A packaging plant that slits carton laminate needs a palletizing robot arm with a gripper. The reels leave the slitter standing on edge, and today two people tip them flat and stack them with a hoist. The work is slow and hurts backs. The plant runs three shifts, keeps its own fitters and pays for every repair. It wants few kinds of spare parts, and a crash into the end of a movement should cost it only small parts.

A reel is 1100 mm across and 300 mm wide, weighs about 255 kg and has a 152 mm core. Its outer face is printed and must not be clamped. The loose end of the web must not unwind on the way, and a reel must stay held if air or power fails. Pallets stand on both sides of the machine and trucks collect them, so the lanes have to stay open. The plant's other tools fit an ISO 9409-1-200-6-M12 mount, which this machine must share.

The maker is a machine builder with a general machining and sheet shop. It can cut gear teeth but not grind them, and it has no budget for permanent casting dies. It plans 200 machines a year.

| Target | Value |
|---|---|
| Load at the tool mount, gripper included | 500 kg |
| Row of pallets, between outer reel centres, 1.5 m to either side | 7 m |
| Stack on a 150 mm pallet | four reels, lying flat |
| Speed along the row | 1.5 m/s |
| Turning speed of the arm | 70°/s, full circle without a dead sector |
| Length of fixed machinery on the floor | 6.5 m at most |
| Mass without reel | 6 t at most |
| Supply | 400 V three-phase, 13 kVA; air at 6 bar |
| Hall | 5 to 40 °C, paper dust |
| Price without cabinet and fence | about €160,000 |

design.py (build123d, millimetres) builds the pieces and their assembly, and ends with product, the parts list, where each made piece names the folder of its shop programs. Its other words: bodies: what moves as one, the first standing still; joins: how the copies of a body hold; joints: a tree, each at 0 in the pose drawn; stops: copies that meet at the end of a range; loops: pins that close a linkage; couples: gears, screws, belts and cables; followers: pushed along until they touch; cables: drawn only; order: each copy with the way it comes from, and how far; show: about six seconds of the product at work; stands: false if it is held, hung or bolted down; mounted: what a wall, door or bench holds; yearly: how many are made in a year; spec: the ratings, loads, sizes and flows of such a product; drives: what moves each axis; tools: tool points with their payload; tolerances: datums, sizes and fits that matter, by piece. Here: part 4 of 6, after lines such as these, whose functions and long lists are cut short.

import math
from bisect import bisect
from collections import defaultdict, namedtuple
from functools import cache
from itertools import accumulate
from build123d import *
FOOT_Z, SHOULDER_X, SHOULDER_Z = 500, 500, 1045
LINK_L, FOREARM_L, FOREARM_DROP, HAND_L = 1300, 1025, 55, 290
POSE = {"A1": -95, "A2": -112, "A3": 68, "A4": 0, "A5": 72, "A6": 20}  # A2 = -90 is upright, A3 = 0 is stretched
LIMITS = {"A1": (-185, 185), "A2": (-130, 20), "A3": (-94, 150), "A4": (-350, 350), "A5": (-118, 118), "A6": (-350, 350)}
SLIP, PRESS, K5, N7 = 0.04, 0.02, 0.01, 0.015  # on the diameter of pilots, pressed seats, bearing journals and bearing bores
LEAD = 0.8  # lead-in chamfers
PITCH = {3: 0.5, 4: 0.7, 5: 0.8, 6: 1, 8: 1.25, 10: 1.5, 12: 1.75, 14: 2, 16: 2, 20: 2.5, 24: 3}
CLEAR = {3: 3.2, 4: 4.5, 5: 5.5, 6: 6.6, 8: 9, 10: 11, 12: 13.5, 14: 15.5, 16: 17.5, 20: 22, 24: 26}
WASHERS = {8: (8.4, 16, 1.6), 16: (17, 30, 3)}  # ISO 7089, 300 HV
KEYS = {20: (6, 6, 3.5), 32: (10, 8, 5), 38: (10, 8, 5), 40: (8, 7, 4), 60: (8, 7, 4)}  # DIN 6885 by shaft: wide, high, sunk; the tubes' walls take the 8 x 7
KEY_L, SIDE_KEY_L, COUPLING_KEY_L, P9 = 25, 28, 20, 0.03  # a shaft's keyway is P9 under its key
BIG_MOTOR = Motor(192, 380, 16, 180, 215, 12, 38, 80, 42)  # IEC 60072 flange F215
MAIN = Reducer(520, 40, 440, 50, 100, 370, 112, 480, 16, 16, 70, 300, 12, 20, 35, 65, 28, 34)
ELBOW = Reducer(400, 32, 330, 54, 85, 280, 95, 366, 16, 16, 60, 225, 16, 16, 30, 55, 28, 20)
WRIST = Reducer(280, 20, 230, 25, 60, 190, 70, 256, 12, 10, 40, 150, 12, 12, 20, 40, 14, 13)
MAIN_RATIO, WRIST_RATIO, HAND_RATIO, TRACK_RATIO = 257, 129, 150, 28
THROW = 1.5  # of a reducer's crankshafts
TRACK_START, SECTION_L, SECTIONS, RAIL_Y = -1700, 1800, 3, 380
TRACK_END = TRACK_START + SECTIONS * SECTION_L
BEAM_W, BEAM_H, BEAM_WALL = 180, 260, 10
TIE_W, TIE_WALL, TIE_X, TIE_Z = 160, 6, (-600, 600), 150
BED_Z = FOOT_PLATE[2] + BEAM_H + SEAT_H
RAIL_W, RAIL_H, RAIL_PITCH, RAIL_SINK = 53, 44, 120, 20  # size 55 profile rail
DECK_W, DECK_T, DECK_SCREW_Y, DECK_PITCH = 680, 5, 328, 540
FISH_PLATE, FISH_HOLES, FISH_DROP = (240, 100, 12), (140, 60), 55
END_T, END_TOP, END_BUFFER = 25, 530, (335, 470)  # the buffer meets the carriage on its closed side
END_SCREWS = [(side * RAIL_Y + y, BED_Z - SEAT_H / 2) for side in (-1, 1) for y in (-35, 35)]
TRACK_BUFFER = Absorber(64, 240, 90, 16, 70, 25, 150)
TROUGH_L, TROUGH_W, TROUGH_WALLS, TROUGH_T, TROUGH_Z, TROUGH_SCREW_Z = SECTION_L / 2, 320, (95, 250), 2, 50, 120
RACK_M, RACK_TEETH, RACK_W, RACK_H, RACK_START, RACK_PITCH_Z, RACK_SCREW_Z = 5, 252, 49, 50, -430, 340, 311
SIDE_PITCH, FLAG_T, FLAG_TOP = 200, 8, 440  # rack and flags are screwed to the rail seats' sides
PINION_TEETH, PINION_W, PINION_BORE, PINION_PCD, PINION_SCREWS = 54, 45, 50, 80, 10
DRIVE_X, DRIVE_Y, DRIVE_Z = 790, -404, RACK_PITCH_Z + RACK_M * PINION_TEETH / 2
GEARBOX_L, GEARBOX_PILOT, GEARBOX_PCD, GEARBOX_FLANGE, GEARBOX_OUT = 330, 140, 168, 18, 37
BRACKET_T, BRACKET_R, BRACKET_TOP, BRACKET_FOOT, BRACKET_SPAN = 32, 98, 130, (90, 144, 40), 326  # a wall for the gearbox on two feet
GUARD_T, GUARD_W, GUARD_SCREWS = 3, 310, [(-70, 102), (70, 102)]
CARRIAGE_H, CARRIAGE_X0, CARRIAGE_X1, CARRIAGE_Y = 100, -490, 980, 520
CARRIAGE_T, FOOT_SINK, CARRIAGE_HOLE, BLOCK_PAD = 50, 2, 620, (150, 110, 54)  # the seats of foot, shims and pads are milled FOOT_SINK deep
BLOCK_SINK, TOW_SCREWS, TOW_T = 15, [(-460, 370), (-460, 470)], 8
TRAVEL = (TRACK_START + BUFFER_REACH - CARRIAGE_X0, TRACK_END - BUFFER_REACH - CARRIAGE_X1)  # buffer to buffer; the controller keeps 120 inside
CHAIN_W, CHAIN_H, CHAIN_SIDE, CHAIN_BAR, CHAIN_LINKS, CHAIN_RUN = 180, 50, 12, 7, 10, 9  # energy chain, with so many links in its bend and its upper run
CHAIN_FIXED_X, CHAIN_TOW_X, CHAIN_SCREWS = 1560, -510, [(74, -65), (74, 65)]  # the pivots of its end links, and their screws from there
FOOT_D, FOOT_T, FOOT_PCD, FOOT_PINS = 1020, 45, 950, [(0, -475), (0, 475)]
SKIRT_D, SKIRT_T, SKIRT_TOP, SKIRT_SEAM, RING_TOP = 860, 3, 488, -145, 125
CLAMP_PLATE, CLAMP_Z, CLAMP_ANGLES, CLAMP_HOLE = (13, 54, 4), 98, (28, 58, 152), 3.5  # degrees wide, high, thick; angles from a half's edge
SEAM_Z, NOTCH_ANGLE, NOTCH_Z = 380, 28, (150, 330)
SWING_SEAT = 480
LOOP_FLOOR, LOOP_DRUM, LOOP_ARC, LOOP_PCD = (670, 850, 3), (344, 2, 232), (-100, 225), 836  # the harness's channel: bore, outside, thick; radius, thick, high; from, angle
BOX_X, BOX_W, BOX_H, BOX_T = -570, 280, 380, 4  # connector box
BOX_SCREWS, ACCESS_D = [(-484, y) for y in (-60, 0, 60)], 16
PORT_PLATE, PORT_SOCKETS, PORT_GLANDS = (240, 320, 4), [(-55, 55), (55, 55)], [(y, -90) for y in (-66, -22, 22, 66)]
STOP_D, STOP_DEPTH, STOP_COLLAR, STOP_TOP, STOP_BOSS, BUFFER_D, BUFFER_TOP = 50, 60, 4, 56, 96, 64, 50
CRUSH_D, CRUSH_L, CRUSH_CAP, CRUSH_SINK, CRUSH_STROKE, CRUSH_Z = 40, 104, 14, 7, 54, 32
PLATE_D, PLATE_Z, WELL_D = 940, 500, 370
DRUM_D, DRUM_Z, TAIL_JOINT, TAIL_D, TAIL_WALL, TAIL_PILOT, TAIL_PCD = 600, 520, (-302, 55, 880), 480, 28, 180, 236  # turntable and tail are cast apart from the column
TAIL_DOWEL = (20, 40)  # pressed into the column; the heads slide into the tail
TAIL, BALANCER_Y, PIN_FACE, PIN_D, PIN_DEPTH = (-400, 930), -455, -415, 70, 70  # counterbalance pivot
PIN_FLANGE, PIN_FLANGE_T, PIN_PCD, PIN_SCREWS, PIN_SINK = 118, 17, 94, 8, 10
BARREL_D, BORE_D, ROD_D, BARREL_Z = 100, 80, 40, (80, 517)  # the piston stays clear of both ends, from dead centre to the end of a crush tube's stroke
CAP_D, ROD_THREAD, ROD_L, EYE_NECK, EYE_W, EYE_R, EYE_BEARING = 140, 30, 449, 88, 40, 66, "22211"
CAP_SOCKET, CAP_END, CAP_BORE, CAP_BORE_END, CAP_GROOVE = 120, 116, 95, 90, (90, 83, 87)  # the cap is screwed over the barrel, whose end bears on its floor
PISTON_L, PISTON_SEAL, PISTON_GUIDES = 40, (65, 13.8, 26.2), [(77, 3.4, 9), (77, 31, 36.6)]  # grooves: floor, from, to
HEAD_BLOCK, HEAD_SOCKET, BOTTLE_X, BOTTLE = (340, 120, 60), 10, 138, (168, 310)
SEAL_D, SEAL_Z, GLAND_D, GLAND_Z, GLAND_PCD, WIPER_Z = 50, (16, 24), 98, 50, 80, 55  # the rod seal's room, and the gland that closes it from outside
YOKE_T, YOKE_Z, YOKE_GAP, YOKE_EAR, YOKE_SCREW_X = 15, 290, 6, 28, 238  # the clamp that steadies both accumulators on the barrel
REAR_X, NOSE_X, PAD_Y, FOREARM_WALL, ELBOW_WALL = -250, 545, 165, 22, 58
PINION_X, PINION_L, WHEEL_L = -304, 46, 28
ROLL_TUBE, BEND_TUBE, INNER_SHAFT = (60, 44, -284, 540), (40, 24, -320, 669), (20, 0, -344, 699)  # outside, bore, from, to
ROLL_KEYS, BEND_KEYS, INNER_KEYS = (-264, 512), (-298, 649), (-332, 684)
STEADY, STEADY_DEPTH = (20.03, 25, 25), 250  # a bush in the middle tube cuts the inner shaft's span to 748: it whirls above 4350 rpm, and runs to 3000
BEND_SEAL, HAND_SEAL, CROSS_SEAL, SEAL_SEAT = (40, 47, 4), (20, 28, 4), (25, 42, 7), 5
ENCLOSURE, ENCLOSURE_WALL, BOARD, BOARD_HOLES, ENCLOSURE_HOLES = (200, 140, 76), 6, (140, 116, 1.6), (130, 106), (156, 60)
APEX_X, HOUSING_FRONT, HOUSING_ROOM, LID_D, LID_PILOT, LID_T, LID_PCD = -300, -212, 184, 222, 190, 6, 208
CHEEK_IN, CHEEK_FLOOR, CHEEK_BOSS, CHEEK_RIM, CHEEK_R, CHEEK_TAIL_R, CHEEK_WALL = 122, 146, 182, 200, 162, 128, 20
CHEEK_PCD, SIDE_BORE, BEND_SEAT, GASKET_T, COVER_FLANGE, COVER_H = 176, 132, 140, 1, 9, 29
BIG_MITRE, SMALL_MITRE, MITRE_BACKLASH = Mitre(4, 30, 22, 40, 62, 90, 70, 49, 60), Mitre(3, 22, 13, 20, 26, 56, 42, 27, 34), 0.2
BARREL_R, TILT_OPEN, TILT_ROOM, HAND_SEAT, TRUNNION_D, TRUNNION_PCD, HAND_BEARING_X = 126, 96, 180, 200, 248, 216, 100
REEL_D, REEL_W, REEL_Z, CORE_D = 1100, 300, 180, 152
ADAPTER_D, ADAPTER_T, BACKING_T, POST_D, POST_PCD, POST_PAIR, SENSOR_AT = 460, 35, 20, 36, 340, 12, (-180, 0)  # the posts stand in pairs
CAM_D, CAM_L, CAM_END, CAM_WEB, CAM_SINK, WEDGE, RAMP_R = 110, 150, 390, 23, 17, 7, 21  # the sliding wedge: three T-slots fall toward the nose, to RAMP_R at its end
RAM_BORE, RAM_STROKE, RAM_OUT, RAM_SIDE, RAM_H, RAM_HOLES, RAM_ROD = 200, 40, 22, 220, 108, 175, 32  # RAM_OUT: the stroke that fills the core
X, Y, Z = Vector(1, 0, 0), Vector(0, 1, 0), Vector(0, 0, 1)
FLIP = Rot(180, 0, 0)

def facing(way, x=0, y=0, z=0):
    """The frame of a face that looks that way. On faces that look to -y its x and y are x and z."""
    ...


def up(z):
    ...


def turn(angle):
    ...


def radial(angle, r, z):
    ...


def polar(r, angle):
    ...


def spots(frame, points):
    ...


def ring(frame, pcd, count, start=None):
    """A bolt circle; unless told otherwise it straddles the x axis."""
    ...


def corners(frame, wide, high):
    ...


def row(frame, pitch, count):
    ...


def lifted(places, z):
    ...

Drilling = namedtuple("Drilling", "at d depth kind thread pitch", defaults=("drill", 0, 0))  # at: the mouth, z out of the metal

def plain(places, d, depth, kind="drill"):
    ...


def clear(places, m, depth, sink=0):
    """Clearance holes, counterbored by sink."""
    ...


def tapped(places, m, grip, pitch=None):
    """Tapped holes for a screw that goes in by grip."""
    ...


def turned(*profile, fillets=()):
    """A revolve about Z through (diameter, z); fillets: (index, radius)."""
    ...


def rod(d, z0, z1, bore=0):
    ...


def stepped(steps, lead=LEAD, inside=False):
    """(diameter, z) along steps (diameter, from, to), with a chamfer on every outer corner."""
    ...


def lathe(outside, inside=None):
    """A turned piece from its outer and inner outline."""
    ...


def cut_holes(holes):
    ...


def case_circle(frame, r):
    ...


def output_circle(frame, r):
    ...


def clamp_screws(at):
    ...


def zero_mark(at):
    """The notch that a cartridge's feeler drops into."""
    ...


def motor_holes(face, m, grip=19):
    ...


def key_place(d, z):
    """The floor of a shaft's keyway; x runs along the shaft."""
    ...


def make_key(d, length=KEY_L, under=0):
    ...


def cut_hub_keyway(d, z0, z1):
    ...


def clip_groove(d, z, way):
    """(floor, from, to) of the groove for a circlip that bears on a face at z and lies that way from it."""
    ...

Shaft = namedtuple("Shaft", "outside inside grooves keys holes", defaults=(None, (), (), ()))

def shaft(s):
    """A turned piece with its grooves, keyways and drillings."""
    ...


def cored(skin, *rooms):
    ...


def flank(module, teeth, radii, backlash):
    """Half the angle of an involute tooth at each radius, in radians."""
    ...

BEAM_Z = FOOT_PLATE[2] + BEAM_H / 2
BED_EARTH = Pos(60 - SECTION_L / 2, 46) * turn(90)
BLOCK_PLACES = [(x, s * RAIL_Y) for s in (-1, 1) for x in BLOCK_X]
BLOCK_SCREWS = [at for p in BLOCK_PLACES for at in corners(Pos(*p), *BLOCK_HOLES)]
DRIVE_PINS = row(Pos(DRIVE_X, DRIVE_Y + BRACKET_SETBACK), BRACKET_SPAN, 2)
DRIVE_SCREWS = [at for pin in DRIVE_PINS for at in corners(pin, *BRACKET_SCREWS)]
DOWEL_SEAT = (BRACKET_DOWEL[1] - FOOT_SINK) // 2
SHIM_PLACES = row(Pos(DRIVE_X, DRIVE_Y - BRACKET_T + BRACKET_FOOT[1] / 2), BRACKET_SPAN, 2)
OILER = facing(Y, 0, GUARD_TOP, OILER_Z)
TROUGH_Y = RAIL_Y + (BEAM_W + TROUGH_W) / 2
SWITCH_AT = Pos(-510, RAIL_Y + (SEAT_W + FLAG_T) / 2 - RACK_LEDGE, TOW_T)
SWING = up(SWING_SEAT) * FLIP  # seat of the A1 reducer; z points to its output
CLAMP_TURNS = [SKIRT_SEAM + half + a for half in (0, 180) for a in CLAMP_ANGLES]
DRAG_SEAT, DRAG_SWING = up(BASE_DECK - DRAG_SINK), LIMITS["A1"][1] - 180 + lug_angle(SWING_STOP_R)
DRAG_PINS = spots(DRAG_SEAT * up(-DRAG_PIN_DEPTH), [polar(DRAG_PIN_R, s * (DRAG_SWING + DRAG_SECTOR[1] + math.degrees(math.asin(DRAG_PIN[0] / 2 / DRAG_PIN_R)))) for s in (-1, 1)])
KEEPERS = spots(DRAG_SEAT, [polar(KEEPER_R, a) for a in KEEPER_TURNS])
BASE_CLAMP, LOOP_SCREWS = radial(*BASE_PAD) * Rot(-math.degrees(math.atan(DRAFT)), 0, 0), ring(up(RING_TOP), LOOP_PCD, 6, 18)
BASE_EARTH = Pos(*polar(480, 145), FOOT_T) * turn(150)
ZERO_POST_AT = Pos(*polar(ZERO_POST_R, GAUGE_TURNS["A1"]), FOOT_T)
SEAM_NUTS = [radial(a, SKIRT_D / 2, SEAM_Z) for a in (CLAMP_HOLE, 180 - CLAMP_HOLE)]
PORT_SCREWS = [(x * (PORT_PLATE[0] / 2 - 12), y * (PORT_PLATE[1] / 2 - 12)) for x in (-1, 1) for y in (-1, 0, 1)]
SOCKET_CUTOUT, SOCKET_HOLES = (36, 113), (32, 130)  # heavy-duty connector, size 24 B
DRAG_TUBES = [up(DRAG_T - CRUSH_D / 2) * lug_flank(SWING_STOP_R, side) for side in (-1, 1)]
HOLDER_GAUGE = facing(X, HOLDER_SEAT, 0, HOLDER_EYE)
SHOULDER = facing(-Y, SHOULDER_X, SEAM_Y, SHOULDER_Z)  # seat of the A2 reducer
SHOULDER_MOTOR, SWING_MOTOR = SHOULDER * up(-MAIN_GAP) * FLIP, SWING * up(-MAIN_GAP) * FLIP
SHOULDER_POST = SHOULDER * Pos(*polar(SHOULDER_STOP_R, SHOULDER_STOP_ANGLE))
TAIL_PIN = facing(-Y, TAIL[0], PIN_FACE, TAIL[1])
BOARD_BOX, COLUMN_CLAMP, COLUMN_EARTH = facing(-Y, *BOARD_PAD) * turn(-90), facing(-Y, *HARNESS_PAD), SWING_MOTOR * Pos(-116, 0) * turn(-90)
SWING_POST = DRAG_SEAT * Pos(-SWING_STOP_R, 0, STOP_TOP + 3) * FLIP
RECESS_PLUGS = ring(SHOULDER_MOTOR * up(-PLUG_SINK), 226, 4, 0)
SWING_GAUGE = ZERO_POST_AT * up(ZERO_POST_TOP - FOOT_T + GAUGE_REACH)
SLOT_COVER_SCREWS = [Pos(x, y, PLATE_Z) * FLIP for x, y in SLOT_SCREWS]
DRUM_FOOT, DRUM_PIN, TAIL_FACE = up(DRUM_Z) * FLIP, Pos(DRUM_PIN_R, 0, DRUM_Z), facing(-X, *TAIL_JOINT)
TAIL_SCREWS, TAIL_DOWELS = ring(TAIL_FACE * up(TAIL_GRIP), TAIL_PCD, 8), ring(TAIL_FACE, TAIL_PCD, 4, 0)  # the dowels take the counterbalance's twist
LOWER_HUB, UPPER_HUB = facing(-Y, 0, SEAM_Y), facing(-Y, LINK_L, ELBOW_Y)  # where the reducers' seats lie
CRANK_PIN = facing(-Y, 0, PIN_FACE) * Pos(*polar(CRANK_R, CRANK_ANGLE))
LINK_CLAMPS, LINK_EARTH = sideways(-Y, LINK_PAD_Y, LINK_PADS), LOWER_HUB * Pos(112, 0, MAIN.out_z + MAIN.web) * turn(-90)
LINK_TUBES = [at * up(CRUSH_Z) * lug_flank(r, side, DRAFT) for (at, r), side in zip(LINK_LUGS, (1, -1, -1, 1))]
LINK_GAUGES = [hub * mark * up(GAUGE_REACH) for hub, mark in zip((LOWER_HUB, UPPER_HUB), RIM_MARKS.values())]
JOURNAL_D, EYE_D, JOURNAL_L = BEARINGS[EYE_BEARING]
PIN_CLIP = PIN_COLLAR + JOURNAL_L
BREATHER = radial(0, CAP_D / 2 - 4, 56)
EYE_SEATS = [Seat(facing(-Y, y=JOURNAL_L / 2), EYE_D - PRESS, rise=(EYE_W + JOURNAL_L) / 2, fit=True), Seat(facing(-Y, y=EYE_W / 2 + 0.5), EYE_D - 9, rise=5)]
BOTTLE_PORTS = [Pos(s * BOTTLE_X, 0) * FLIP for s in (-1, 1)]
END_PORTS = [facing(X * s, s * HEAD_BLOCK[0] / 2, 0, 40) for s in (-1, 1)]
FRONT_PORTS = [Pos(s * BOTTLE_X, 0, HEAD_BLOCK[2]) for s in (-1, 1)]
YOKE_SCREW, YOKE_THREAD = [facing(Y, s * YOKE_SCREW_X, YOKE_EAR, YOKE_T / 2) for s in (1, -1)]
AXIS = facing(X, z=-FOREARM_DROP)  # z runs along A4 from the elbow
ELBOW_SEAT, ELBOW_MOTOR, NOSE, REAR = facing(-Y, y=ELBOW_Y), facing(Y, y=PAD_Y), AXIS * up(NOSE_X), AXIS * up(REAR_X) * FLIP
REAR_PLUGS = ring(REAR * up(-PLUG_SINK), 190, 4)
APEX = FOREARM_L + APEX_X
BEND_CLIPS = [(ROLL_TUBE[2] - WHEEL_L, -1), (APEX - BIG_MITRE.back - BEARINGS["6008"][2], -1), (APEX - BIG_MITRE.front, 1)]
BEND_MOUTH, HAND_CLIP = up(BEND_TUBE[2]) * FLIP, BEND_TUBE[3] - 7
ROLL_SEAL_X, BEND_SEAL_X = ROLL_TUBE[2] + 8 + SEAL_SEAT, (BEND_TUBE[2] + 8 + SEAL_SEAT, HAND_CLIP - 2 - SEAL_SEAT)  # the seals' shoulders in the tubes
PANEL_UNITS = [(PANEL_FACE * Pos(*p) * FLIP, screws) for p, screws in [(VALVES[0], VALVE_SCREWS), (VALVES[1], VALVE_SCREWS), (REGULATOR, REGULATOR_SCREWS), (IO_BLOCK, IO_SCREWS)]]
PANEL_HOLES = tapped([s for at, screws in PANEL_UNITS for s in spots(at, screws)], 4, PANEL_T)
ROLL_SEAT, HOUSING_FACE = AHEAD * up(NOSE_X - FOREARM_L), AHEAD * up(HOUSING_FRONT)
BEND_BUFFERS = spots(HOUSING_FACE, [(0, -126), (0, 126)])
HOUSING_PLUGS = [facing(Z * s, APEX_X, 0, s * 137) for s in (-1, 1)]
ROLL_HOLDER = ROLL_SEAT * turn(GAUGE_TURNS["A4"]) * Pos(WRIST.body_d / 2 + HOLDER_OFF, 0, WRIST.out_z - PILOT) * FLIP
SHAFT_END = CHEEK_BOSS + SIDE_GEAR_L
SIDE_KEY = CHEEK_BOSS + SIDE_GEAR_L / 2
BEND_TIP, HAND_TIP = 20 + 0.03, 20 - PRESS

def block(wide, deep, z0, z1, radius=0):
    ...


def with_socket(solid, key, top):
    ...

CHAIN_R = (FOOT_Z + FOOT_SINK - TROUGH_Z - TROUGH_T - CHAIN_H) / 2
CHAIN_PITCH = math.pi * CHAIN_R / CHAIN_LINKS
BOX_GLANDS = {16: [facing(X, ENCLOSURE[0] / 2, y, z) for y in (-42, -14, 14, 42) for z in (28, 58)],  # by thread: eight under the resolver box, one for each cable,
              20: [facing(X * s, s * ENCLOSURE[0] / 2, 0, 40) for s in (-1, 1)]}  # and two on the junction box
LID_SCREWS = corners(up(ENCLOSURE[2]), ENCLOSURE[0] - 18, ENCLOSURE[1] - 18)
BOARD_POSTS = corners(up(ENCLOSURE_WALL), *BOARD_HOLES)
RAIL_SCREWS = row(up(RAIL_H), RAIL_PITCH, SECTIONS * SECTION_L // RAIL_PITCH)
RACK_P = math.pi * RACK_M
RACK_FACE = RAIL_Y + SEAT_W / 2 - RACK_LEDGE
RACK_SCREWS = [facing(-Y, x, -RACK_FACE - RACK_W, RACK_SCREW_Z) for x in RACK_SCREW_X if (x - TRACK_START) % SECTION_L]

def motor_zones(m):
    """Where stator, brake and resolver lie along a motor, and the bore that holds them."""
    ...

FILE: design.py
MOTOR_KEY_L = 32


def make_motor_rotor(m):
    low, high = motor_zones(m)[0]
    with BuildPart() as rotor:
        add(lathe(stepped([(30, 26.1 - m.length, low), (0.6 * m.side, low, high), (m.shaft + 16, high, -24.1), (m.shaft + 8, -24.1, 0), (m.shaft, 0, m.shaft_l)])))
        add(key_place(m.shaft, m.key_z) * make_key(m.shaft, MOTOR_KEY_L, P9), mode=Mode.SUBTRACT)
    return rotor.part


def main_bearing(r):
    return r.out_d - r.race - 4, r.out_d + r.race + 4, r.race


def reducer_levels(r):
    """Where the lower bearing, the pin ring, the spur stage and the upper bearing begin, and a disc's thickness."""
    thick, low = r.disc, 15 - r.spigot + r.race
    return 7 - r.spigot, low, low + 2 * thick + 5, low + 2 * thick + 9, thick


def bearing_places(frame, r):
    return [frame * up(reducer_levels(r)[k]) for k in (0, 3)]


def reducer_race(r, play):
    """The line between case and carrier, round the pin ring."""
    start, low, spur, top, _ = reducer_levels(r)
    return [(r.out_d + play, start - play), (r.out_d + play, low - 6), (r.out_d - 12 + play, low), (r.out_d - 12 + play, spur - 4), (r.out_d + play, top - 2)]


def cut_bearing_seats(r):
    bore, outside, wide = main_bearing(r)
    add([at * rod(outside, 0, wide, bore) for at in bearing_places(Pos(), r)], mode=Mode.SUBTRACT)


def make_reducer_case(r, stem, mark=None):
    with BuildPart() as case:
        add(lathe(stepped([(r.body_d - SLIP, -r.spigot, 0), (r.flange_d, 0, r.flange), (r.body_d, r.flange, r.case_l)]),
                  [(stem + 0.1, -r.spigot), (stem + 0.1, 6.9 - r.spigot), *reducer_race(r, 0.1), (r.out_d + 0.1, r.case_l)]))
        cut_bearing_seats(r)
        cut_holes(plain(case_circle(up(r.flange), r), CLEAR[r.case_m], r.flange, "flat") + (zero_mark(mark) if mark else []))
    return case.part


def carrier_threads(r):
    return tapped(output_circle(up(r.out_z), r), r.out_m, r.out_screw - r.web)


def make_reducer_carrier(r, stem, bore=0, sun=10):
    with BuildPart() as carrier:
        add(lathe([*reducer_race(r, -SLIP), (r.out_d - SLIP, r.out_z - LEAD), (r.out_d - 2 * LEAD, r.out_z)],
                  [(stem + 0.6, 7 - r.spigot + SLIP), (stem + 0.6, sun - 0.1), (stem + 14.6, sun - 0.1), (stem + 14.6, sun + 20.1), (bore, sun + 20.1), (bore, r.out_z)]))
        cut_bearing_seats(r)
        cut_holes(carrier_threads(r))
    return carrier.part


def make_roll_carrier():
    """Hollow, with a seal's seat in its output face."""
    return cored(make_reducer_carrier(WRIST, 80, ROLL_TUBE[1]), rod(BEND_SEAL[1], WRIST.out_z - SEAL_SEAT, WRIST.out_z))


def crank_places(frame, r):
    return ring(frame, r.out_pcd // 2 + 10, 3, 0)


def carrier_posts(r, z0, z1, play=0):
    return [at * rod(round(0.24 * r.out_d) + play, z0, z1) for at in ring(Pos(), 0.6 * r.out_d, 3)]


def make_crankshaft(r, stem, play=0):
    """With its planet gear, drawn to the pitch circle, and the needle cages on its two throws"""
    start, low, spur, _, thick = reducer_levels(r)
    planet = 2 * crank_places(Pos(), r)[0].position.X - stem - 14.6
    with BuildPart() as crank:
        add(lathe(stepped([(r.out_d // 10 + play, start + 6 - play, spur - play), (planet + 8 * play, spur - play, spur + 20 + play)], 0)))
        if not play:
            add([Pos(x, 0, z) * rod(r.out_d // 6, 0, thick) for x, z in ((THROW, low + 0.3), (-THROW, low + thick + 0.7))])
    return crank.part


def make_main_carrier(r, stem):
    """Two flanges and the three posts between them."""
    _, low, spur, _, _ = reducer_levels(r)
    with BuildPart() as carrier:
        add(make_reducer_carrier(r, stem, sun=spur))
        add(cored(rod(r.out_d, low, spur - 4), *carrier_posts(r, low, spur)), mode=Mode.SUBTRACT)
        add([at * make_crankshaft(r, stem, 0.1) for at in crank_places(Pos(), r)], mode=Mode.SUBTRACT)
    return carrier.part


def make_cycloid_disc(r, stem):
    """Drawn to the roots of its lobes"""
    thick = reducer_levels(r)[4]
    return cored(rod(r.out_d - 13 - 2 * THROW, 0, thick, stem + 8), *carrier_posts(r, 0, thick, 2 * THROW + 1), *[at * rod(r.out_d // 6 + 0.1, 0, thick) for at in crank_places(Pos(), r)])


def make_socket_input(start, socket, depth, stem, bore=0, sun=10):
    """A reducer's input gear with a keyed socket for the shaft that drives it."""
    with BuildPart() as gear:
        add(lathe(stepped([(max(socket + 24, stem + 2), start, min(start + depth + 14, -32)), (stem, min(start + depth + 14, -32), sun), (stem + 14, sun, sun + 20)]),
                  [(socket + 2 * LEAD, start), (socket + SLIP, start + LEAD), (socket + SLIP, start + depth), (bore, start + depth), (bore, sun + 20)]))
        cut_hub_keyway(socket, start, start + depth)
    return gear.part


BEND_INPUT = Shaft(stepped([(BEND_TIP, BEND_SEAT - SHAFT_END - 4, BEND_SEAT - CHEEK_BOSS), (28, BEND_SEAT - CHEEK_BOSS, 10), (42, 10, 30)], 0.5),
                   grooves=[clip_groove(20, BEND_SEAT - SHAFT_END, -1)], keys=[(20, BEND_SEAT - SIDE_KEY, SIDE_KEY_L)])
HAND_KEY = (SMALL_MITRE.front + SMALL_MITRE.back) / 2
HAND_INPUT = Shaft(stepped([(20, SMALL_MITRE.front - 4 - HAND_SEAT, SMALL_MITRE.back - HAND_SEAT), (25 + K5, SMALL_MITRE.back - HAND_SEAT, HAND_BEARING_X + 12 - HAND_SEAT),
                            (30, HAND_BEARING_X + 12 - HAND_SEAT, 10), (44, 10, 30)], 0.5), grooves=[clip_groove(20, SMALL_MITRE.front - HAND_SEAT, -1)], keys=[(20, HAND_KEY - HAND_SEAT, KEY_L)])
GEARBOX_THREADS = motor_holes(up(-GEARBOX_L) * FLIP, BIG_MOTOR) + tapped(ring(Pos(), GEARBOX_PCD, 8), 8, 15)
GEARBOX_OUT_THREADS = tapped(ring(up(GEARBOX_OUT), PINION_PCD, PINION_SCREWS), 12, 20)


def make_gearbox_case():
    with BuildPart() as case:
        add(lathe(stepped([(170, -GEARBOX_L, -220), (148, -220, -GEARBOX_FLANGE), (190, -GEARBOX_FLANGE, 0), (GEARBOX_PILOT - SLIP, 0, 26)], 2)))
        add(block(BIG_MOTOR.side, BIG_MOTOR.side, -GEARBOX_L, 34 - GEARBOX_L, 18))
        add(turned((0, -GEARBOX_L), (BIG_MOTOR.spigot, -GEARBOX_L), (BIG_MOTOR.spigot, 5 - GEARBOX_L), (70, 5 - GEARBOX_L), (70, -225), (30.1, -225), (30.1, -100.1), (126.1, -100.1),
                   (126.1, -19.9), (110.1, -19.9), (110.1, 26), (0, 26)), mode=Mode.SUBTRACT)
        cut_holes(GEARBOX_THREADS)
    return case.part


def make_gearbox_output():
    with BuildPart() as flange:
        add(lathe(stepped([(126, -100, -20), (110, -20, GEARBOX_OUT), (PINION_BORE - SLIP, GEARBOX_OUT, GEARBOX_OUT + 14)]),
                  [(30.6, -100), (30.6, 9.9), (44.6, 9.9), (44.6, 30.1), (0, 30.1), (0, GEARBOX_OUT + 14)]))
        cut_holes(GEARBOX_OUT_THREADS)
    return flange.part


COUPLING_D = 62
COUPLING_THREAD = [Drilling(facing(-X, -COUPLING_D / 2, 0, INNER_KEYS[0]), 6, 23, "flat", 21, PITCH[6])]


def make_coupling():
    """The motor's shaft ends 2 short of the step in its bore."""
    start, joint, end = INNER_SHAFT[2] - 48, INNER_SHAFT[2], BEND_TUBE[2]
    with BuildPart() as coupling:
        add(lathe(stepped([(COUPLING_D, start, end - 2), (24, end - 2, end)], 0.5), stepped([(32 + SLIP, start, joint), (20, joint, end)], 0.5, True)))
        cut_hub_keyway(32, start, joint)
        cut_hub_keyway(20, joint, end)
        cut_holes(COUPLING_THREAD)
    return coupling.part


def make_set_screw():
    return with_socket(turned((0, -20), (4, -20), (6, -19), (6, 0), (0, 0)), 3, 0)


def make_mitre_gear(m):
    """One of a pair of 45 degree bevel gears; the apex is the origin, and a tooth stands on +x."""
    s = math.sqrt(0.5)
    cone = m.module * m.teeth / 2 / s
    heights = [h * m.module for h in (-1.4, -0.6, 0, 0.5, 1)]
    halves = flank(m.module, m.teeth / s, [cone + h for h in heights], MITRE_BACKLASH)
    side = [((cone + h) * s, math.degrees(a / s), (cone - h) * s) for h, a in zip(heights, halves)]
    heel = [Vector(*polar(r, way * a), z) for way in (1, -1) for r, a, z in side[::way]]
    ends = [Wire.make_polygon([p * (far / (p.X + p.Z) / s) for p in heel]) for far in (cone - m.face, cone - 0.2)]
    root = [(2 * (far - 1.25 * m.module * far / cone) * s, (far + 1.25 * m.module * far / cone) * s) for far in (cone - m.face - 0.3, cone)]
    back = root[1][1] + m.module + m.dish / 10
    with BuildPart() as gear:
        add(turned((m.bore, m.front), (m.dish, m.front), *root, (root[1][0] - 2 * (back - root[1][1]), back), (m.hub, back), (m.hub, m.back - 2), (m.nose, m.back - 2), (m.nose, m.back), (m.bore, m.back)))
        tooth = Solid.make_loft(ends, ruled=True)
        add([turn(360 / m.teeth * k) * tooth for k in range(m.teeth)])
        cut_hub_keyway(m.bore, m.front - 1, m.back)
    return gear.part


RAM_ROOM, RAM_PISTON, RAM_TIP = RAM_H - 14, 16, CAM_END - CAM_SINK - CAM_WEB - ADAPTER_T  # end of the bore, the piston's thickness, end of the rod
RAM_THREAD = tapped([up(RAM_TIP)], 16, 22)


def make_air_cylinder():
    with BuildPart() as cylinder:
        add(block(RAM_SIDE, RAM_SIDE, 0, RAM_H, 24))
        add(rod(RAM_BORE, RAM_ROOM - RAM_STROKE - RAM_PISTON, RAM_ROOM), mode=Mode.SUBTRACT)
        add(rod(RAM_ROD + 0.1, RAM_ROOM, RAM_H), mode=Mode.SUBTRACT)
        cut_holes(clear(corners(up(RAM_H), RAM_HOLES, RAM_HOLES), 12, RAM_H, 13))
    return cylinder.part


def make_air_cylinder_rod():
    front = RAM_ROOM - RAM_STROKE + RAM_OUT
    return shaft(Shaft(stepped([(RAM_BORE - 0.1, front - RAM_PISTON, front), (RAM_ROD, front, RAM_TIP)]), holes=RAM_THREAD))


def make_reel():
    return rod(REEL_D, 0, REEL_W, CORE_D)


# ---------------------------------------------------------------- where each copy stands, what it moves with, and the order of assembly
BASE = up(FOOT_Z)
COLUMN = BASE * turn(POSE["A1"])
LINK = COLUMN * Pos(SHOULDER_X, 0, SHOULDER_Z) * Rot(0, POSE["A2"], 0)
ARM = LINK * Pos(LINK_L, 0, 0) * Rot(0, POSE["A3"], 0)
FORK = ARM * Pos(FOREARM_L, 0, -FOREARM_DROP) * Rot(POSE["A4"], 0, 0)
TILT = FORK * Rot(0, POSE["A5"], 0)
TOOL = TILT * facing(X, HAND_L) * turn(POSE["A6"] - 90)

places, bodies, joins, joints, couples, loops, order = defaultdict(list), defaultdict(list), [], [], [], [], []


def point(frame, *p):
    return [round(v, 4) for v in (frame * Pos(*(p or (0, 0, 0)))).position]


def heading(frame, way=Z):
    return [round(v, 7) for v in (frame * Pos(way)).position - frame.position]


def stand(piece, moves_with, where):
    """Sets copies of a piece in their places and gives their names."""
    where = where if isinstance(where, list) else [where]
    names = [f"{piece}-{len(places[piece]) + k + 1}" for k in range(len(where))]
    places[piece] += where
    bodies[moves_with] += names
    return names


def bring(names, way, travel):
    order.append({"put": names, "from": heading(way), "travel": travel})


def fit(piece, moves_with, where, travel=60, way=None, **joined):
    """Places copies, brings them in against the z axis of way (else their own), and lists their joins. Gives the first one's name."""
    names = stand(piece, moves_with, where)
    bring(names, way or places[piece][-1], travel)
    joins.extend([name, other, how] for how, other in joined.items() for name in names)
    return names[0]


def screws(moves_with, frame, where, m, length, rise=0):
    return fit(f"Screw M{m}x{length}", moves_with, [frame * at * up(rise) for at in where], length + 5)


def screws_on_washers(moves_with, frame, where, m, length):
    fit(f"Washer M{m}", moves_with, [frame * at for at in where])
    screws(moves_with, frame, where, m, length, WASHERS[m][2])


def aside(name, since, way, travel):
    """The steps since that one are done on the bench; the group then goes in as one."""
    order[since:] = [{"group": name, "steps": order[since:]}]
    bring(["@" + name], way, travel)


def joint(name, on, frame, moves=None, kind="hinge", way=Z, **more):
    joints.append({"name": name, "type": kind, "on": on, "moves": moves or name, "at": point(frame), "axis": heading(frame, way), **more})


def main_axis(name, on, moves, frame, way):
    joint(name, on, frame, moves, way=way, range=[a - POSE[name] for a in LIMITS[name]], after={other: 0 for other in POSE if other != name})  # the brakes hold the others


def couple(follows, drive, ratio, follower, driver, **more):
    couples.append({"follows": follows, "drive": drive, "ratio": ratio, "between": [follower, driver], **more})


def keyed_past_joint(gear, on, spindle, frame, d, z):
    """A gear whose shaft runs on through a wrist axis: its key turns it by the sum of both."""
    joint(gear, on, frame * up(z))
    loops.append({"between": [gear, spindle], "at": point(frame, d / 2, 0, z), "axis": heading(frame)})


def bearing(size, at, outer, inner, way=None, travel=40):
    """outer, inner: (body, the copy that the ring is pressed to, if any)."""
    rings = [stand(f"Bearing {size} {side} ring", moves_with, at)[0] for side, (moves_with, _) in (("outer", outer), ("inner", inner))]
    bring(rings, way or at, travel)
    joins.extend([name, seat, "press"] for name, (_, seat) in zip(rings, (outer, inner)) if seat)


def key(moves_with, frame, d, z, shaft_name, length=KEY_L):
    fit("Key {}x{}x{}".format(*KEYS[d][:2], length), moves_with, frame * key_place(d, z), 10, press=shaft_name)


def circlip(moves_with, frame, d, z, way, travel=8):
    fit(f"Circlip {d}", moves_with, frame * up(z) * (Pos() if way > 0 else FLIP), travel)


def stop_post(moves_with, at, casting):
    """A pressed post with its buffer. Gives the buffer."""
    fit("Stop post", moves_with, at, 70, press=casting)
    sleeve = fit("Stop buffer", moves_with, at * up(STOP_COLLAR))
    circlip(moves_with, at, STOP_D, BUFFER_TOP, 1)
    return sleeve


def crush_tubes(piece, moves_with, frame, seats):
    for at in seats:
        fit(piece, moves_with, frame * at, 20)
        screws(moves_with, frame, [at], 6, 110, CRUSH_L - CRUSH_SINK)


def gauge(moves_with, at, seat):
    """A pressed holder with its cartridge."""
    fit("Gauge holder", moves_with, at, 20, press=seat)
    fit("Gauge cartridge", moves_with, at * HOLDER_GAUGE, 40)


def earth(moves_with, at):
    fit("Cable lug", moves_with, at, 10)
    screws(moves_with, at, [up(2)], 8, 12)


def reducer(kind, r, seat, case_on, carrier_on, input_on, output, spin=0, travel=400, through=0):
    """Puts a reducer into its seat and bolts its case down. output: the seat as its carrier sees it."""
    names = stand(f"{kind} reducer case", case_on, seat) + stand(f"{kind} reducer carrier", carrier_on, output) + stand(f"{kind} reducer input", input_on, seat * turn(spin))
    inside = stand(f"{kind} reducer outer ring", case_on, bearing_places(seat, r)) + stand(f"{kind} reducer inner ring", carrier_on, bearing_places(output, r))
    if r in (MAIN, ELBOW):
        _, low, _, _, thick = reducer_levels(r)
        inside += stand(f"{kind} reducer crank", carrier_on, crank_places(output, r))
        inside += stand(f"{kind} reducer disc", carrier_on, spots(output, [(THROW, 0, low + 0.3), (-THROW, 0, low + thick + 0.7)]))
    bring(names + inside, seat, travel)
    screws(case_on, seat, case_circle(up(r.flange), r), r.case_m, r.case_screw + through)
    return names


def output_screws(moves_with, seat, r):
    screws(moves_with, seat, output_circle(up(r.out_z + r.web), r), r.out_m, r.out_screw)


def motor(kind, m, at, on, rotor_body, spin=0, pinion=None, travel=130):
    """at: the flange, z along the shaft. Gives housing and rotor."""
    since, shaft_at = len(order), at * turn(spin)
    names = [stand(f"{kind} motor {part}", on, at)[0] for part in ("housing", "stator", "brake", "resolver")] + stand(f"{kind} motor rotor", rotor_body, shaft_at)
    order.append({"put": names})
    if pinion is not None:
        fit("Pinion spacer", rotor_body, shaft_at, 70)
    key(rotor_body, shaft_at, m.shaft, m.key_z, names[-1], MOTOR_KEY_L)
    if pinion is not None:
        fit("Motor pinion", rotor_body, shaft_at * pinion, way=at, press=names[-1])
    aside(f"{rotor_body} motor", since, at * FLIP, travel)
    return [names[0], names[-1]]


def motor_screws(on, at, m, length):
    screws(on, at * up(-m.flange) * FLIP, ring(Pos(), m.pcd, 4), m.screw, length)


def enclosure(box, on, at, insert, gland, m):
    fit(box, on, at, 100)
    screws(on, at, corners(up(ENCLOSURE_WALL), *ENCLOSURE_HOLES), 6, 16)
    fit("Standoff", on, [at * p for p in BOARD_POSTS], 80)
    fit(insert, on, at * up(ENCLOSURE_WALL + 10), 80)
    screws(on, at, BOARD_POSTS, 3, 6, 10 + BOARD[2])
    for entry in BOX_GLANDS[m]:
        fit(gland, on, at * entry, 12)
    fit("Enclosure lid", on, at * up(ENCLOSURE[2]), 30)
    screws(on, at, LID_SCREWS, 4, 12, 4)


# Socket screws are class 12.9 and, like the counterbalance's threads, go in with thread locker, which also seals the holes that go through.
# The gear case and the wrist's four gear rooms hold gear oil, each between a fill and a drain plug; joints without a ring or gasket get flange sealant
# The rooms turn every way up, so they are shut and not vented: a third of each is air, which 50 K raises by 0.3 bar; the lip seals, the motors' too, bear 0.5
# the track: three welded sections (MAG fillets), levelled on shims and anchored
ABOVE = Pos()
for middle in (Pos(TRACK_START + (k + 0.5) * SECTION_L, 0) for k in range(SECTIONS)):
    since, sides, beams = len(order), [middle * turn(a) * Pos(0, RAIL_Y) for a in (180, 0)], []
    for side in sides:
        beams.append(fit("Track beam", "frame", side * up(BEAM_Z), 300, side * facing(Y)))
        if len(beams) == 1:
            ties = stand("Cross tie", "frame", [middle * Pos(x, 0, TIE_Z) * turn(90) for x in TIE_X])
            bring(ties, facing(Y), 100)
        joins += [[tie, beams[-1], "weld"] for tie in ties]
        fit("Track foot", "frame", [side * Pos(x, 20) for x in TIE_X], way=FLIP, weld=beams[-1])
        fit("Rail seat", "frame", side * up(BED_Z), weld=beams[-1])
    aside(f"bed {len(places['Track beam']) // 2}", since, ABOVE, 400)
for side in (Pos(TRACK_START + k * SECTION_L, 0) * turn(a) for k in range(1, SECTIONS) for a in (180, 0)):
    at = side * facing(Y, 0, RAIL_Y + BEAM_W / 2, BEAM_Z + FISH_DROP)
    fit("Joint plate", "frame", at)
    screws("frame", at, corners(up(FISH_PLATE[2]), *FISH_HOLES), 10, 25)
for y in (-RAIL_Y, RAIL_Y):
    at = Pos((TRACK_START + TRACK_END) / 2, y, BED_Z)
    fit("Rail", "frame", at)
    screws("frame", at, RAIL_SCREWS, 14, 45, -RAIL_SINK)
fit("Rack", "frame", Pos(), way=facing(-Y))
screws("frame", Pos(), RACK_SCREWS, 12, 55, -15)
for middle in (Pos(TRACK_START + (k + 0.5) * SECTION_L, 0) for k in range(SECTIONS)):
    fit("Track cover", "frame", middle * up(BED_Z))
    fit("Button screw", "frame", [at for s in (-1, 1) for at in row(middle * Pos(0, s * DECK_SCREW_Y, BED_Z + DECK_T), DECK_PITCH, 4)], 20)
    fit("Cable trough", "frame", row(middle * Pos(0, TROUGH_Y, TROUGH_Z), TROUGH_L, 2), way=facing(Y))
    screws("frame", middle, row(facing(Y, 0, RAIL_Y + BEAM_W / 2 + TROUGH_T, TROUGH_SCREW_Z), TROUGH_L / 2, 4), 8, 16)
fit("Guide block", "carriage", spots(up(BED_Z), BLOCK_PLACES), 2400, facing(-X))
for x in (TRACK_START, TRACK_END - SECTION_L):
    at = facing(-Y, x + 1.5 * SIDE_PITCH, RACK_FACE + FLAG_T, RACK_SCREW_Z)
    fit("Reference flag", "frame", at, way=at * FLIP)
    screws("frame", at, row(FLIP, SIDE_PITCH, 2), 12, 25)
TRACK_EARTH = Pos(TRACK_END - SECTION_L / 2, RAIL_Y, BED_Z) * BED_EARTH
earth("frame", TRACK_EARTH)

# the carriage and its drive
fit("Block pad", "carriage", spots(BASE * up(-CARRIAGE_H), BLOCK_PLACES))
fit("Carriage", "carriage", BASE, 200)
screws("carriage", BASE, BLOCK_SCREWS, 12, 100, -BLOCK_SINK)
for x, way in ((TRACK_START, -1), (TRACK_END, 1)):
    since, at = len(order), facing(X * -way, x, *END_BUFFER)
    fit("End stop", "frame", facing(X, min(x, x + way * END_T)))
    fit("Track buffer", "frame", at, 260)
    screws("frame", at, corners(up(TRACK_BUFFER.flange_t), TRACK_BUFFER.holes, TRACK_BUFFER.holes), 10, 40)
    aside(f"end stop {len(places['End stop'])}", since, at * FLIP, 220)
    screws("frame", Pos(), [facing(X * way, x + way * END_T, *p) for p in END_SCREWS], 16, 50)
for piece, at in zip(("Drive dowel", "Drive sword pin"), lifted(DRIVE_PINS, -DOWEL_SEAT)):
    fit(piece, "carriage", BASE * at * turn(90), press="Carriage-1")
fit("Mesh shim", "carriage", [BASE * at for at in SHIM_PLACES])
DRIVE = facing(-Y, DRIVE_X, DRIVE_Y, DRIVE_Z)
PINION_R = RACK_M * PINION_TEETH / 2
DRIVE_OUT = DRIVE * turn(-90 - math.degrees((DRIVE_X - RACK_START) % RACK_P / PINION_R))
TRACK_MOTOR = DRIVE * up(-GEARBOX_L) * turn(90)
since = len(order)
fit("Drive bracket", "carriage", DRIVE)
bring(stand("Track gearbox case", "carriage", DRIVE) + stand("Track gearbox output", "track pinion", DRIVE_OUT) + stand("Track gearbox input", "track rotor", DRIVE * turn(90)), DRIVE * FLIP, 80)
screws("carriage", DRIVE, ring(up(BRACKET_T // 2), GEARBOX_PCD, 8), 8, 30)
fit("Track pinion", "track pinion", DRIVE_OUT * up(GEARBOX_OUT))
screws("track pinion", DRIVE_OUT, ring(up(GEARBOX_OUT + 25), PINION_PCD, PINION_SCREWS), 12, 45)
track_drive = motor("Main", BIG_MOTOR, TRACK_MOTOR, "carriage", "track rotor")
motor_screws("carriage", TRACK_MOTOR, BIG_MOTOR, 35)
aside("track drive", since, ABOVE, 300)
screws("carriage", BASE, DRIVE_SCREWS, 16, 70, FOOT_SINK + BRACKET_FOOT[2])
since = len(order)
fit("Pinion guard", "carriage", DRIVE * up(-GUARD_T))
fit("Rack oiler", "carriage", DRIVE * up(-GUARD_T) * OILER)
fit("Lock nut", "carriage", DRIVE * up(-GUARD_T) * OILER * up(-GUARD_T) * FLIP, 15)
aside("pinion guard", since, ABOVE, 120)
screws("carriage", DRIVE, [Pos(*p) * FLIP for p in GUARD_SCREWS], 6, 16, GUARD_T)
TOW = BASE * up(FOOT_SINK)
CHAIN_Z = TROUGH_Z + TROUGH_T + CHAIN_H / 2
CHAIN_BEND = Pos(CHAIN_TOW_X - CHAIN_RUN * CHAIN_PITCH, TROUGH_Y, CHAIN_Z + CHAIN_R)
CHAIN_FIXED, CHAIN_TOWED = Pos(CHAIN_FIXED_X, TROUGH_Y, CHAIN_Z), Pos(CHAIN_TOW_X, TROUGH_Y, CHAIN_Z + 2 * CHAIN_R) * FLIP
fit("Clinch nut", "frame", spots(CHAIN_FIXED * up(TROUGH_Z - CHAIN_Z) * FLIP, CHAIN_SCREWS), 10, press=f"Cable trough-{math.ceil((CHAIN_FIXED_X - TRACK_START) / TROUGH_L)}")
fit("Chain end", "frame", CHAIN_FIXED, 300)
screws("frame", CHAIN_FIXED, spots(up(CHAIN_BAR - CHAIN_H / 2), CHAIN_SCREWS), 6, 16)
since = len(order)
fit("Tow arm", "carriage", TOW)
fit("Energy chain", "carriage", CHAIN_TOWED)
screws("carriage", CHAIN_TOWED, spots(up(CHAIN_BAR - CHAIN_H / 2), CHAIN_SCREWS), 6, 16)
aside("tow arm", since, ABOVE, 600)
screws("carriage", TOW, spots(up(TOW_T), TOW_SCREWS), 10, 25)
fit("Sensor", "carriage", TOW * SWITCH_AT)
joint("track", "frame", Pos(0, RAIL_Y, BED_Z), "carriage", "slide", X, range=list(TRAVEL))
joint("track pinion", "carriage", DRIVE)
joint("track rotor", "carriage", TRACK_MOTOR)
couple("track pinion", "track", -math.degrees(1 / PINION_R), "Track pinion-1", "Rack-1")
couple("track rotor", "track pinion", TRACK_RATIO, "Track gearbox input-1", "Track gearbox output-1", unit=True)

# A1: column, reducer and base are joined on the build stand
since = len(order)
fit("Column", "column", COLUMN)
earth("column", COLUMN * COLUMN_EARTH)
fit("Tail dowel", "column", [COLUMN * at * up(-TAIL_DOWEL[1] / 2) for at in TAIL_DOWELS], 30, press="Column-1")
fit("Column tail", "column", COLUMN, way=COLUMN * TAIL_FACE)
fit("Screw M16x55", "column", [COLUMN * at for at in TAIL_SCREWS], 250)
fit("Dowel", "column", COLUMN * DRUM_PIN * FLIP * up(-15), press="Column-1")
fit("Turntable", "column", COLUMN, way=FLIP)
_, carrier, gear = reducer("Main", MAIN, COLUMN * SWING, "column", "carriage", "A1 rotor", BASE * SWING, 90, through=DRUM_Z - SWING_SEAT)
swing_buffer = stop_post("column", COLUMN * SWING_POST, "Turntable-1")
fit("Slot cover", "column", COLUMN * up(PLATE_Z - 3), way=FLIP)
fit("Button screw", "column", [COLUMN * at * up(3) for at in SLOT_COVER_SCREWS], 20)
base_since = len(order)
fit("Base", "carriage", BASE)
fit("Zero post", "carriage", BASE * ZERO_POST_AT, press="Base-1")
fit("Stop pin", "carriage", [BASE * at for at in DRAG_PINS], 80, press="Base-1")
channel_since = len(order)
fit("Loop floor", "carriage", BASE * up(RING_TOP))
fit("Loop drum", "carriage", BASE * up(RING_TOP + LOOP_FLOOR[2]), weld="Loop floor-1")  # MAG stitches on the inside
aside("loop channel", channel_since, ABOVE, 400)
fit("Short button screw", "carriage", [BASE * at for at in lifted(LOOP_SCREWS, LOOP_FLOOR[2])], 20)
fit("Harness clamp", "carriage", BASE * BASE_CLAMP)
screws("carriage", BASE, clamp_screws(BASE_CLAMP), 8, 25, 12)
ring_since = len(order)
fit("Stop ring", "stop ring", BASE * DRAG_SEAT)
crush_tubes("Crush tube", "stop ring", BASE * DRAG_SEAT, DRAG_TUBES)
aside("stop ring", ring_since, ABOVE, 60)  # greased
fit("Ring keeper", "carriage", [BASE * at for at in KEEPERS], 80, press="Base-1")
aside("base", base_since, FLIP, 200)
output_screws("carriage", BASE * SWING, MAIN)
for piece, half in (("Front skirt", 0), ("Rear skirt", 180)):
    skirt_since, at = len(order), BASE * turn(SKIRT_SEAM + half)
    skirt = fit(piece, "carriage", at)
    for nut in SEAM_NUTS:
        fit("Clinch nut", "carriage", at * nut * up(-SKIRT_T - PRESS) * FLIP, 10, press=skirt)
    if half:
        order.append({"put": stand("Edge guard", "carriage", BASE * turn(half)), "in_place": "wound"})
        joins.append(["Edge guard-1", skirt, "clamp"])
    aside(piece.lower(), skirt_since, at * facing(Y), 500)
for a, z in [(a, CLAMP_Z) for a in CLAMP_TURNS] + [(SKIRT_SEAM + half, SEAM_Z) for half in (0, 180)]:
    fit("Skirt clamp" if z == CLAMP_Z else "Skirt strap", "carriage", BASE * turn(a) * up(z), 20, radial(a, 0, 0))
    for s in (-1, 1):
        fit("Button screw" if z == CLAMP_Z else "Short button screw", "carriage", BASE * radial(a + s * CLAMP_HOLE, SKIRT_D / 2 + CLAMP_PLATE[2], z), 20)
aside("base and column", since, ABOVE, 300)
foot_pins = [stand(piece, "carriage", at)[0] for piece, at in zip(("Foot pin", "Sword pin"), spots(BASE * up(-30), FOOT_PINS))]
order.insert(since, {"put": foot_pins, "from": [0, 0, 1], "travel": 60})
joins += [[pin, "Carriage-1", "press"] for pin in foot_pins]
A1_MOTOR, A2_MOTOR = COLUMN * SWING_MOTOR * FLIP * turn(90), COLUMN * SHOULDER_MOTOR * FLIP * turn(180)
a1_drive = motor("Main", BIG_MOTOR, A1_MOTOR, "column", "A1 rotor", travel=700)
motor_screws("column", A1_MOTOR, BIG_MOTOR, 35)
main_axis("A1", "carriage", "column", COLUMN * up(SWING_SEAT), Z)
joint("A1 rotor", "column", A1_MOTOR)
joint("stop ring", "carriage", BASE * DRAG_SEAT, range=[-DRAG_SWING, DRAG_SWING])  # the column's post carries it to a pin at 185 degrees each way
couple("A1 rotor", "A1", MAIN_RATIO, gear, carrier, unit=True)

# foot bolts and connector box
for at in ring(up(FOOT_T), FOOT_PCD, 8):
    for piece, z in (("Foot washer", 0), ("Foot bolt", 4)):
        order.append({"put": stand(piece, "carriage", BASE * at * up(z)), "path": [[0, 0, 250], [at.position.X / 4, at.position.Y / 4, 0]]})
earth("carriage", BASE * BASE_EARTH)
PORT_BOX = BASE * facing(X, BOX_X, 0, FOOT_T + BOX_H / 2)
PORTS = PORT_BOX * Rot(0, 180, 0)
since = len(order)
fit("Connector box", "carriage", PORT_BOX)
fit("Clinch nut", "carriage", spots(PORT_BOX * up(BOX_T), PORT_SCREWS), 10, press="Connector box-1")
aside("connector box", since, PORTS, 200)
screws("carriage", BASE, spots(up(FOOT_T + BOX_T), BOX_SCREWS), 8, 16)
fit("Hole plug", "carriage", spots(BASE * up(FOOT_T + BOX_H), BOX_SCREWS), 20, snap="Connector box-1")
fit("Connector plate", "carriage", PORTS)

fit("Short button screw", "carriage", spots(PORTS * up(PORT_PLATE[2]), PORT_SCREWS), 20)
fit("Heavy connector", "carriage", spots(PORTS * up(PORT_PLATE[2]), PORT_SOCKETS))
screws("carriage", PORTS, [at for p in PORT_SOCKETS for at in corners(Pos(*p, PORT_PLATE[2] + 4), *SOCKET_HOLES)], 4, 8)
fit("Cable gland", "carriage", spots(PORTS * up(PORT_PLATE[2]), PORT_GLANDS), 15)

# A2 and the link arm
_, carrier, gear = reducer("Main", MAIN, COLUMN * SHOULDER, "column", "link arm", "A2 rotor", LINK * LOWER_HUB, 180)
fit("Screw plug", "column", [COLUMN * at for at in RECESS_PLUGS], 300)
a2_drive = motor("Main", BIG_MOTOR, A2_MOTOR, "column", "A2 rotor", travel=400)
motor_screws("column", A2_MOTOR, BIG_MOTOR, 35)
stop_post("column", COLUMN * SHOULDER_POST, "Column-1")
fit("Gauge cartridge", "column", COLUMN * SWING_GAUGE, 40)
enclosure("Enclosure", "column", COLUMN * BOARD_BOX, "Resolver board", "Small gland", 16)
fit("Harness clamp", "column", COLUMN * COLUMN_CLAMP)
screws("column", COLUMN, clamp_screws(COLUMN_CLAMP), 8, 25, 12)
since = len(order)
fit("Link arm", "link arm", LINK)
earth("link arm", LINK * LINK_EARTH)
crush_tubes("Crush tube", "link arm", LINK, LINK_TUBES[:2])
crush_tubes("Elbow crush tube", "link arm", LINK, LINK_TUBES[2:])
for at in LINK_GAUGES:
    fit("Gauge cartridge", "link arm", LINK * at, 40)
for at in LINK_CLAMPS:
    fit("Harness clamp", "link arm", LINK * at)
    screws("link arm", LINK, clamp_screws(at), 8, 25, 12)
aside("link arm", since, LINK * LOWER_HUB, 400)
output_screws("link arm", LINK * LOWER_HUB, MAIN)
main_axis("A2", "column", "link arm", LINK, Y)
joint("A2 rotor", "column", A2_MOTOR)
couple("A2 rotor", "A2", -MAIN_RATIO, gear, carrier, unit=True)

# the counterbalance: oil on the rod side, at 155 bar with the link arm upright, takes 16.5 kN m off A2 at full reach. The accumulators are charged to 138 bar and
# then hold 0.8 l of oil and 7.2 l of nitrogen. A2's whole stroke drives in 1.34 l: 195 bar at rest, 228 after a quick move, and 248 if the gas is 20 K warmer.
# A bursting disc opens at 300 bar, and a pressure switch stops the robot under 110 bar
PIVOT, CRANK = [(at * up(PIN_FACE - BALANCER_Y)).position for at in (COLUMN * TAIL_PIN, LINK * CRANK_PIN)]
CYLINDER = Location(Plane(PIVOT, x_dir=Vector(heading(COLUMN, Y)).cross(CRANK - PIVOT), z_dir=CRANK - PIVOT))
EYE = CYLINDER * up((CRANK - PIVOT).length)
ROD = EYE * up(-EYE_NECK - ROD_L)
GLAND = CYLINDER * up(BARREL_Z[1] - HEAD_SOCKET)
for on, at, casting in (("column", COLUMN * TAIL_PIN, "Column tail-1"), ("link arm", LINK * CRANK_PIN, "Link arm-1")):
    fit("Balancer pin", on, at, 90, press=casting)
    screws(on, at, ring(up(PIN_FLANGE_T - PIN_SINK), PIN_PCD, PIN_SCREWS), 10, 30)
since = len(order)
fit("Barrel head", "barrel", GLAND)
fit("Barrel", "barrel", CYLINDER, way=CYLINDER * FLIP, weld="Barrel head-1")
rod_since = len(order)
fit("Piston rod", "rod", ROD)
fit("Piston", "rod", ROD * up(-PISTON_L), way=ROD * FLIP)
fit("Piston seal", "rod", ROD * up(PISTON_SEAL[1] + 0.2 - PISTON_L), way=ROD * FLIP)
order.append({"put": stand("Guide band", "rod", [ROD * up(z - PISTON_L) for _, z, _ in PISTON_GUIDES]), "in_place": "wound"})
aside("piston", rod_since, ROD * FLIP, 650)
fit("Rod seal", "barrel", GLAND * up(SEAL_Z[1]) * FLIP, 150, GLAND, press="Barrel head-1")
fit("Rod gland", "barrel", GLAND, 150)
screws("barrel", GLAND, ring(up(HEAD_BLOCK[2]), GLAND_PCD, 4), 8, 25)
fit("Rod wiper", "barrel", GLAND * up(WIPER_Z), 120, press="Rod gland-1")
fit("Cap ring", "barrel", CYLINDER * up(sum(CAP_GROOVE[1:]) / 2), 20, CYLINDER * FLIP)
cap_since = len(order)
fit("Barrel cap", "barrel", CYLINDER)
bearing(EYE_BEARING, CYLINDER * EYE_SEATS[0].at, ("barrel", "Barrel cap-1"), ("column", "Balancer pin-1"), travel=100)
fit("Breather", "barrel", CYLINDER * BREATHER, 20)
aside("cap", cap_since, CYLINDER * FLIP, 60)
fit("Rod eye", "rod", EYE)
bearing(EYE_BEARING, EYE * EYE_SEATS[0].at, ("rod", "Rod eye-1"), ("link arm", "Balancer pin-2"), travel=100)
fit("Accumulator", "barrel", [GLAND * at for at in BOTTLE_PORTS], 30)
yokes = [CYLINDER * up(YOKE_Z) * turn(a) for a in (0, 180)]
for at in yokes:
    fit("Bottle clamp", "barrel", at, 80, at * facing(Y), clamp="Barrel-1")
for at in yokes:
    screws("barrel", at, [YOKE_SCREW], 8, 50)
fit("Filling valve", "barrel", GLAND * END_PORTS[0], 20)
fit("Pressure gauge", "barrel", GLAND * END_PORTS[1] * turn(-90), 20)
fit("Pressure switch", "barrel", GLAND * FRONT_PORTS[0], 20)
fit("Bursting disc", "barrel", GLAND * FRONT_PORTS[1], 20)
aside("counterbalance", since, COLUMN * TAIL_PIN, 200)  # pressed on by both inner rings
circlip("column", COLUMN * TAIL_PIN, JOURNAL_D, PIN_CLIP, 1)
circlip("link arm", LINK * CRANK_PIN, JOURNAL_D, PIN_CLIP, 1)
joint("barrel", "column", CYLINDER, way=Y)  # swings only as far as the crank takes it
joint("rod", "barrel", GLAND, kind="slide", range=[BARREL_Z[0] - ((CRANK - PIVOT).length - EYE_NECK - ROD_L - PISTON_L), BARREL_Z[1] - ((CRANK - PIVOT).length - EYE_NECK - ROD_L)])

# the forearm, with the A3 and A4 reducers and the outer drive tube
SHAFTS = ARM * AXIS
TUBE_SPIN = 180 / BIG_MITRE.teeth
BEND_AT, HAND_AT = SHAFTS * turn(TUBE_SPIN), SHAFTS * turn(180 / SMALL_MITRE.teeth)
arm_since = len(order)
fit("Forearm", "forearm", ARM)
fit("Screw plug", "forearm", [ARM * at for at in REAR_PLUGS], 20)
_, elbow_carrier, elbow_gear = reducer("Elbow", ELBOW, ARM * ELBOW_SEAT, "forearm", "link arm", "A3 rotor", LINK * UPPER_HUB, 90)
_, roll_carrier, roll_gear = reducer("Roll", WRIST, ARM * NOSE, "forearm", "wrist", "roll shaft", FORK * ROLL_SEAT, TUBE_SPIN, 100)
since = len(order)
fit("Roll shaft", "roll shaft", BEND_AT)
key("roll shaft", BEND_AT, 60, ROLL_KEYS[1], "Roll shaft-1")
aside("roll shaft", since, ARM * REAR, 850)
fit("Roll shaft seal", "forearm", ARM * REAR * up(-24), 70, press="Forearm-1")
bearing("6912", ARM * REAR * up(-13), ("forearm", "Forearm-1"), ("roll shaft", "Roll shaft-1"), travel=60)
key("roll shaft", BEND_AT, 60, ROLL_KEYS[0], "Roll shaft-1")
fit("Roll wheel", "roll shaft", BEND_AT * up(REAR_X) * FLIP)
circlip("roll shaft", SHAFTS, 60, REAR_X - WHEEL_L, -1)

# the wrist housing and the two inner shafts; a sleeve covers each keyway while a seal passes it
fit("Bend shaft seal", "wrist", FORK * ROLL_SEAT * up(WRIST.out_z - SEAL_SEAT), 20, press=roll_carrier)
since = len(order)
fit("Wrist housing", "wrist", FORK)
gauge("wrist", FORK * ROLL_HOLDER, "Wrist housing-1")
aside("wrist housing", since, SHAFTS, 60)
output_screws("wrist", FORK * ROLL_SEAT, WRIST)
since = len(order)
fit("Bend shaft", "bend shaft", BEND_AT)
fit("Steady bush", "bend shaft", BEND_AT * BEND_MOUTH * up(-STEADY_DEPTH), 270, press="Bend shaft-1")
fit("Hand shaft seal", "bend shaft", BEND_AT * up(BEND_SEAL_X[1]), 30, press="Bend shaft-1")
fit("Circlip 40", "bend shaft", BEND_AT * up(BEND_CLIPS[1][0]) * FLIP, way=SHAFTS)
bearing("6008", SHAFTS * up(BEND_CLIPS[1][0]), ("wrist", "Wrist housing-1"), ("bend shaft", "Bend shaft-1"), travel=60)
key("bend shaft", BEND_AT, 40, BEND_KEYS[1], "Bend shaft-1")
aside("bend shaft", since, SHAFTS, 1200)  # pressed home by the outer ring, before the gear hides it
bend_mitre = fit("Large mitre gear", "bend shaft", BEND_AT * up(APEX) * FLIP, 200, SHAFTS)
circlip("bend shaft", BEND_AT, 40, *BEND_CLIPS[2])
fit("Bend shaft seal", "roll shaft", BEND_AT * up(ROLL_SEAL_X) * FLIP, 70, press="Roll shaft-1")
bearing("6808", SHAFTS * up(ROLL_TUBE[2] + 7) * FLIP, ("roll shaft", None), ("bend shaft", "Bend shaft-1"), travel=60)  # floats: the warm forearm grows more than the shafts
key("bend shaft", BEND_AT, 40, BEND_KEYS[0], "Bend shaft-1")
fit("Bend wheel", "bend wheel", BEND_AT * up(ROLL_TUBE[2]) * FLIP)
circlip("bend shaft", BEND_AT, 40, *BEND_CLIPS[0])
since = len(order)
fit("Hand shaft", "hand shaft", HAND_AT)
fit("Circlip 20", "hand shaft", HAND_AT * up(HAND_CLIP) * FLIP, way=SHAFTS)
bearing("6804", SHAFTS * up(HAND_CLIP), ("bend shaft", "Bend shaft-1"), ("hand shaft", "Hand shaft-1"), travel=50)
key("hand shaft", HAND_AT, 20, INNER_KEYS[1], "Hand shaft-1")
aside("hand shaft", since, SHAFTS, 1200)
hand_mitre = fit("Small mitre gear", "hand shaft", HAND_AT * up(APEX) * FLIP, 200, SHAFTS)
fit("End washer", "hand shaft", HAND_AT * up(INNER_SHAFT[3]))
screws("hand shaft", HAND_AT, [up(INNER_SHAFT[3] + 2)], 6, 16)
fit("Hand shaft seal", "bend shaft", BEND_AT * up(BEND_SEAL_X[0]) * FLIP, press="Bend shaft-1")
bearing("6804", SHAFTS * up(BEND_TUBE[2] + 7) * FLIP, ("bend shaft", None), ("hand shaft", "Hand shaft-1"))  # floats
key("hand shaft", HAND_AT, 20, INNER_KEYS[0], "Hand shaft-1", COUPLING_KEY_L)
fit("Coupling", "hand shaft", HAND_AT, way=ARM * REAR)
fit("Set screw", "hand shaft", HAND_AT * COUPLING_THREAD[0].at * up(-1), 30)
since = len(order)
fit("Housing lid", "wrist", FORK * HOUSING_FACE)
fit("Lid ring", "wrist", FORK * HOUSING_FACE * up(-6) * FLIP, 20)
aside("lid", since, SHAFTS, 40)
fit("Button screw", "wrist", ring(FORK * HOUSING_FACE * up(LID_T), LID_PCD, 6, 0), 20)
fit("Wrist buffer", "wrist", [FORK * at for at in BEND_BUFFERS], 20)
for at in HOUSING_PLUGS:
    fit("Screw plug", "wrist", FORK * at, 20)
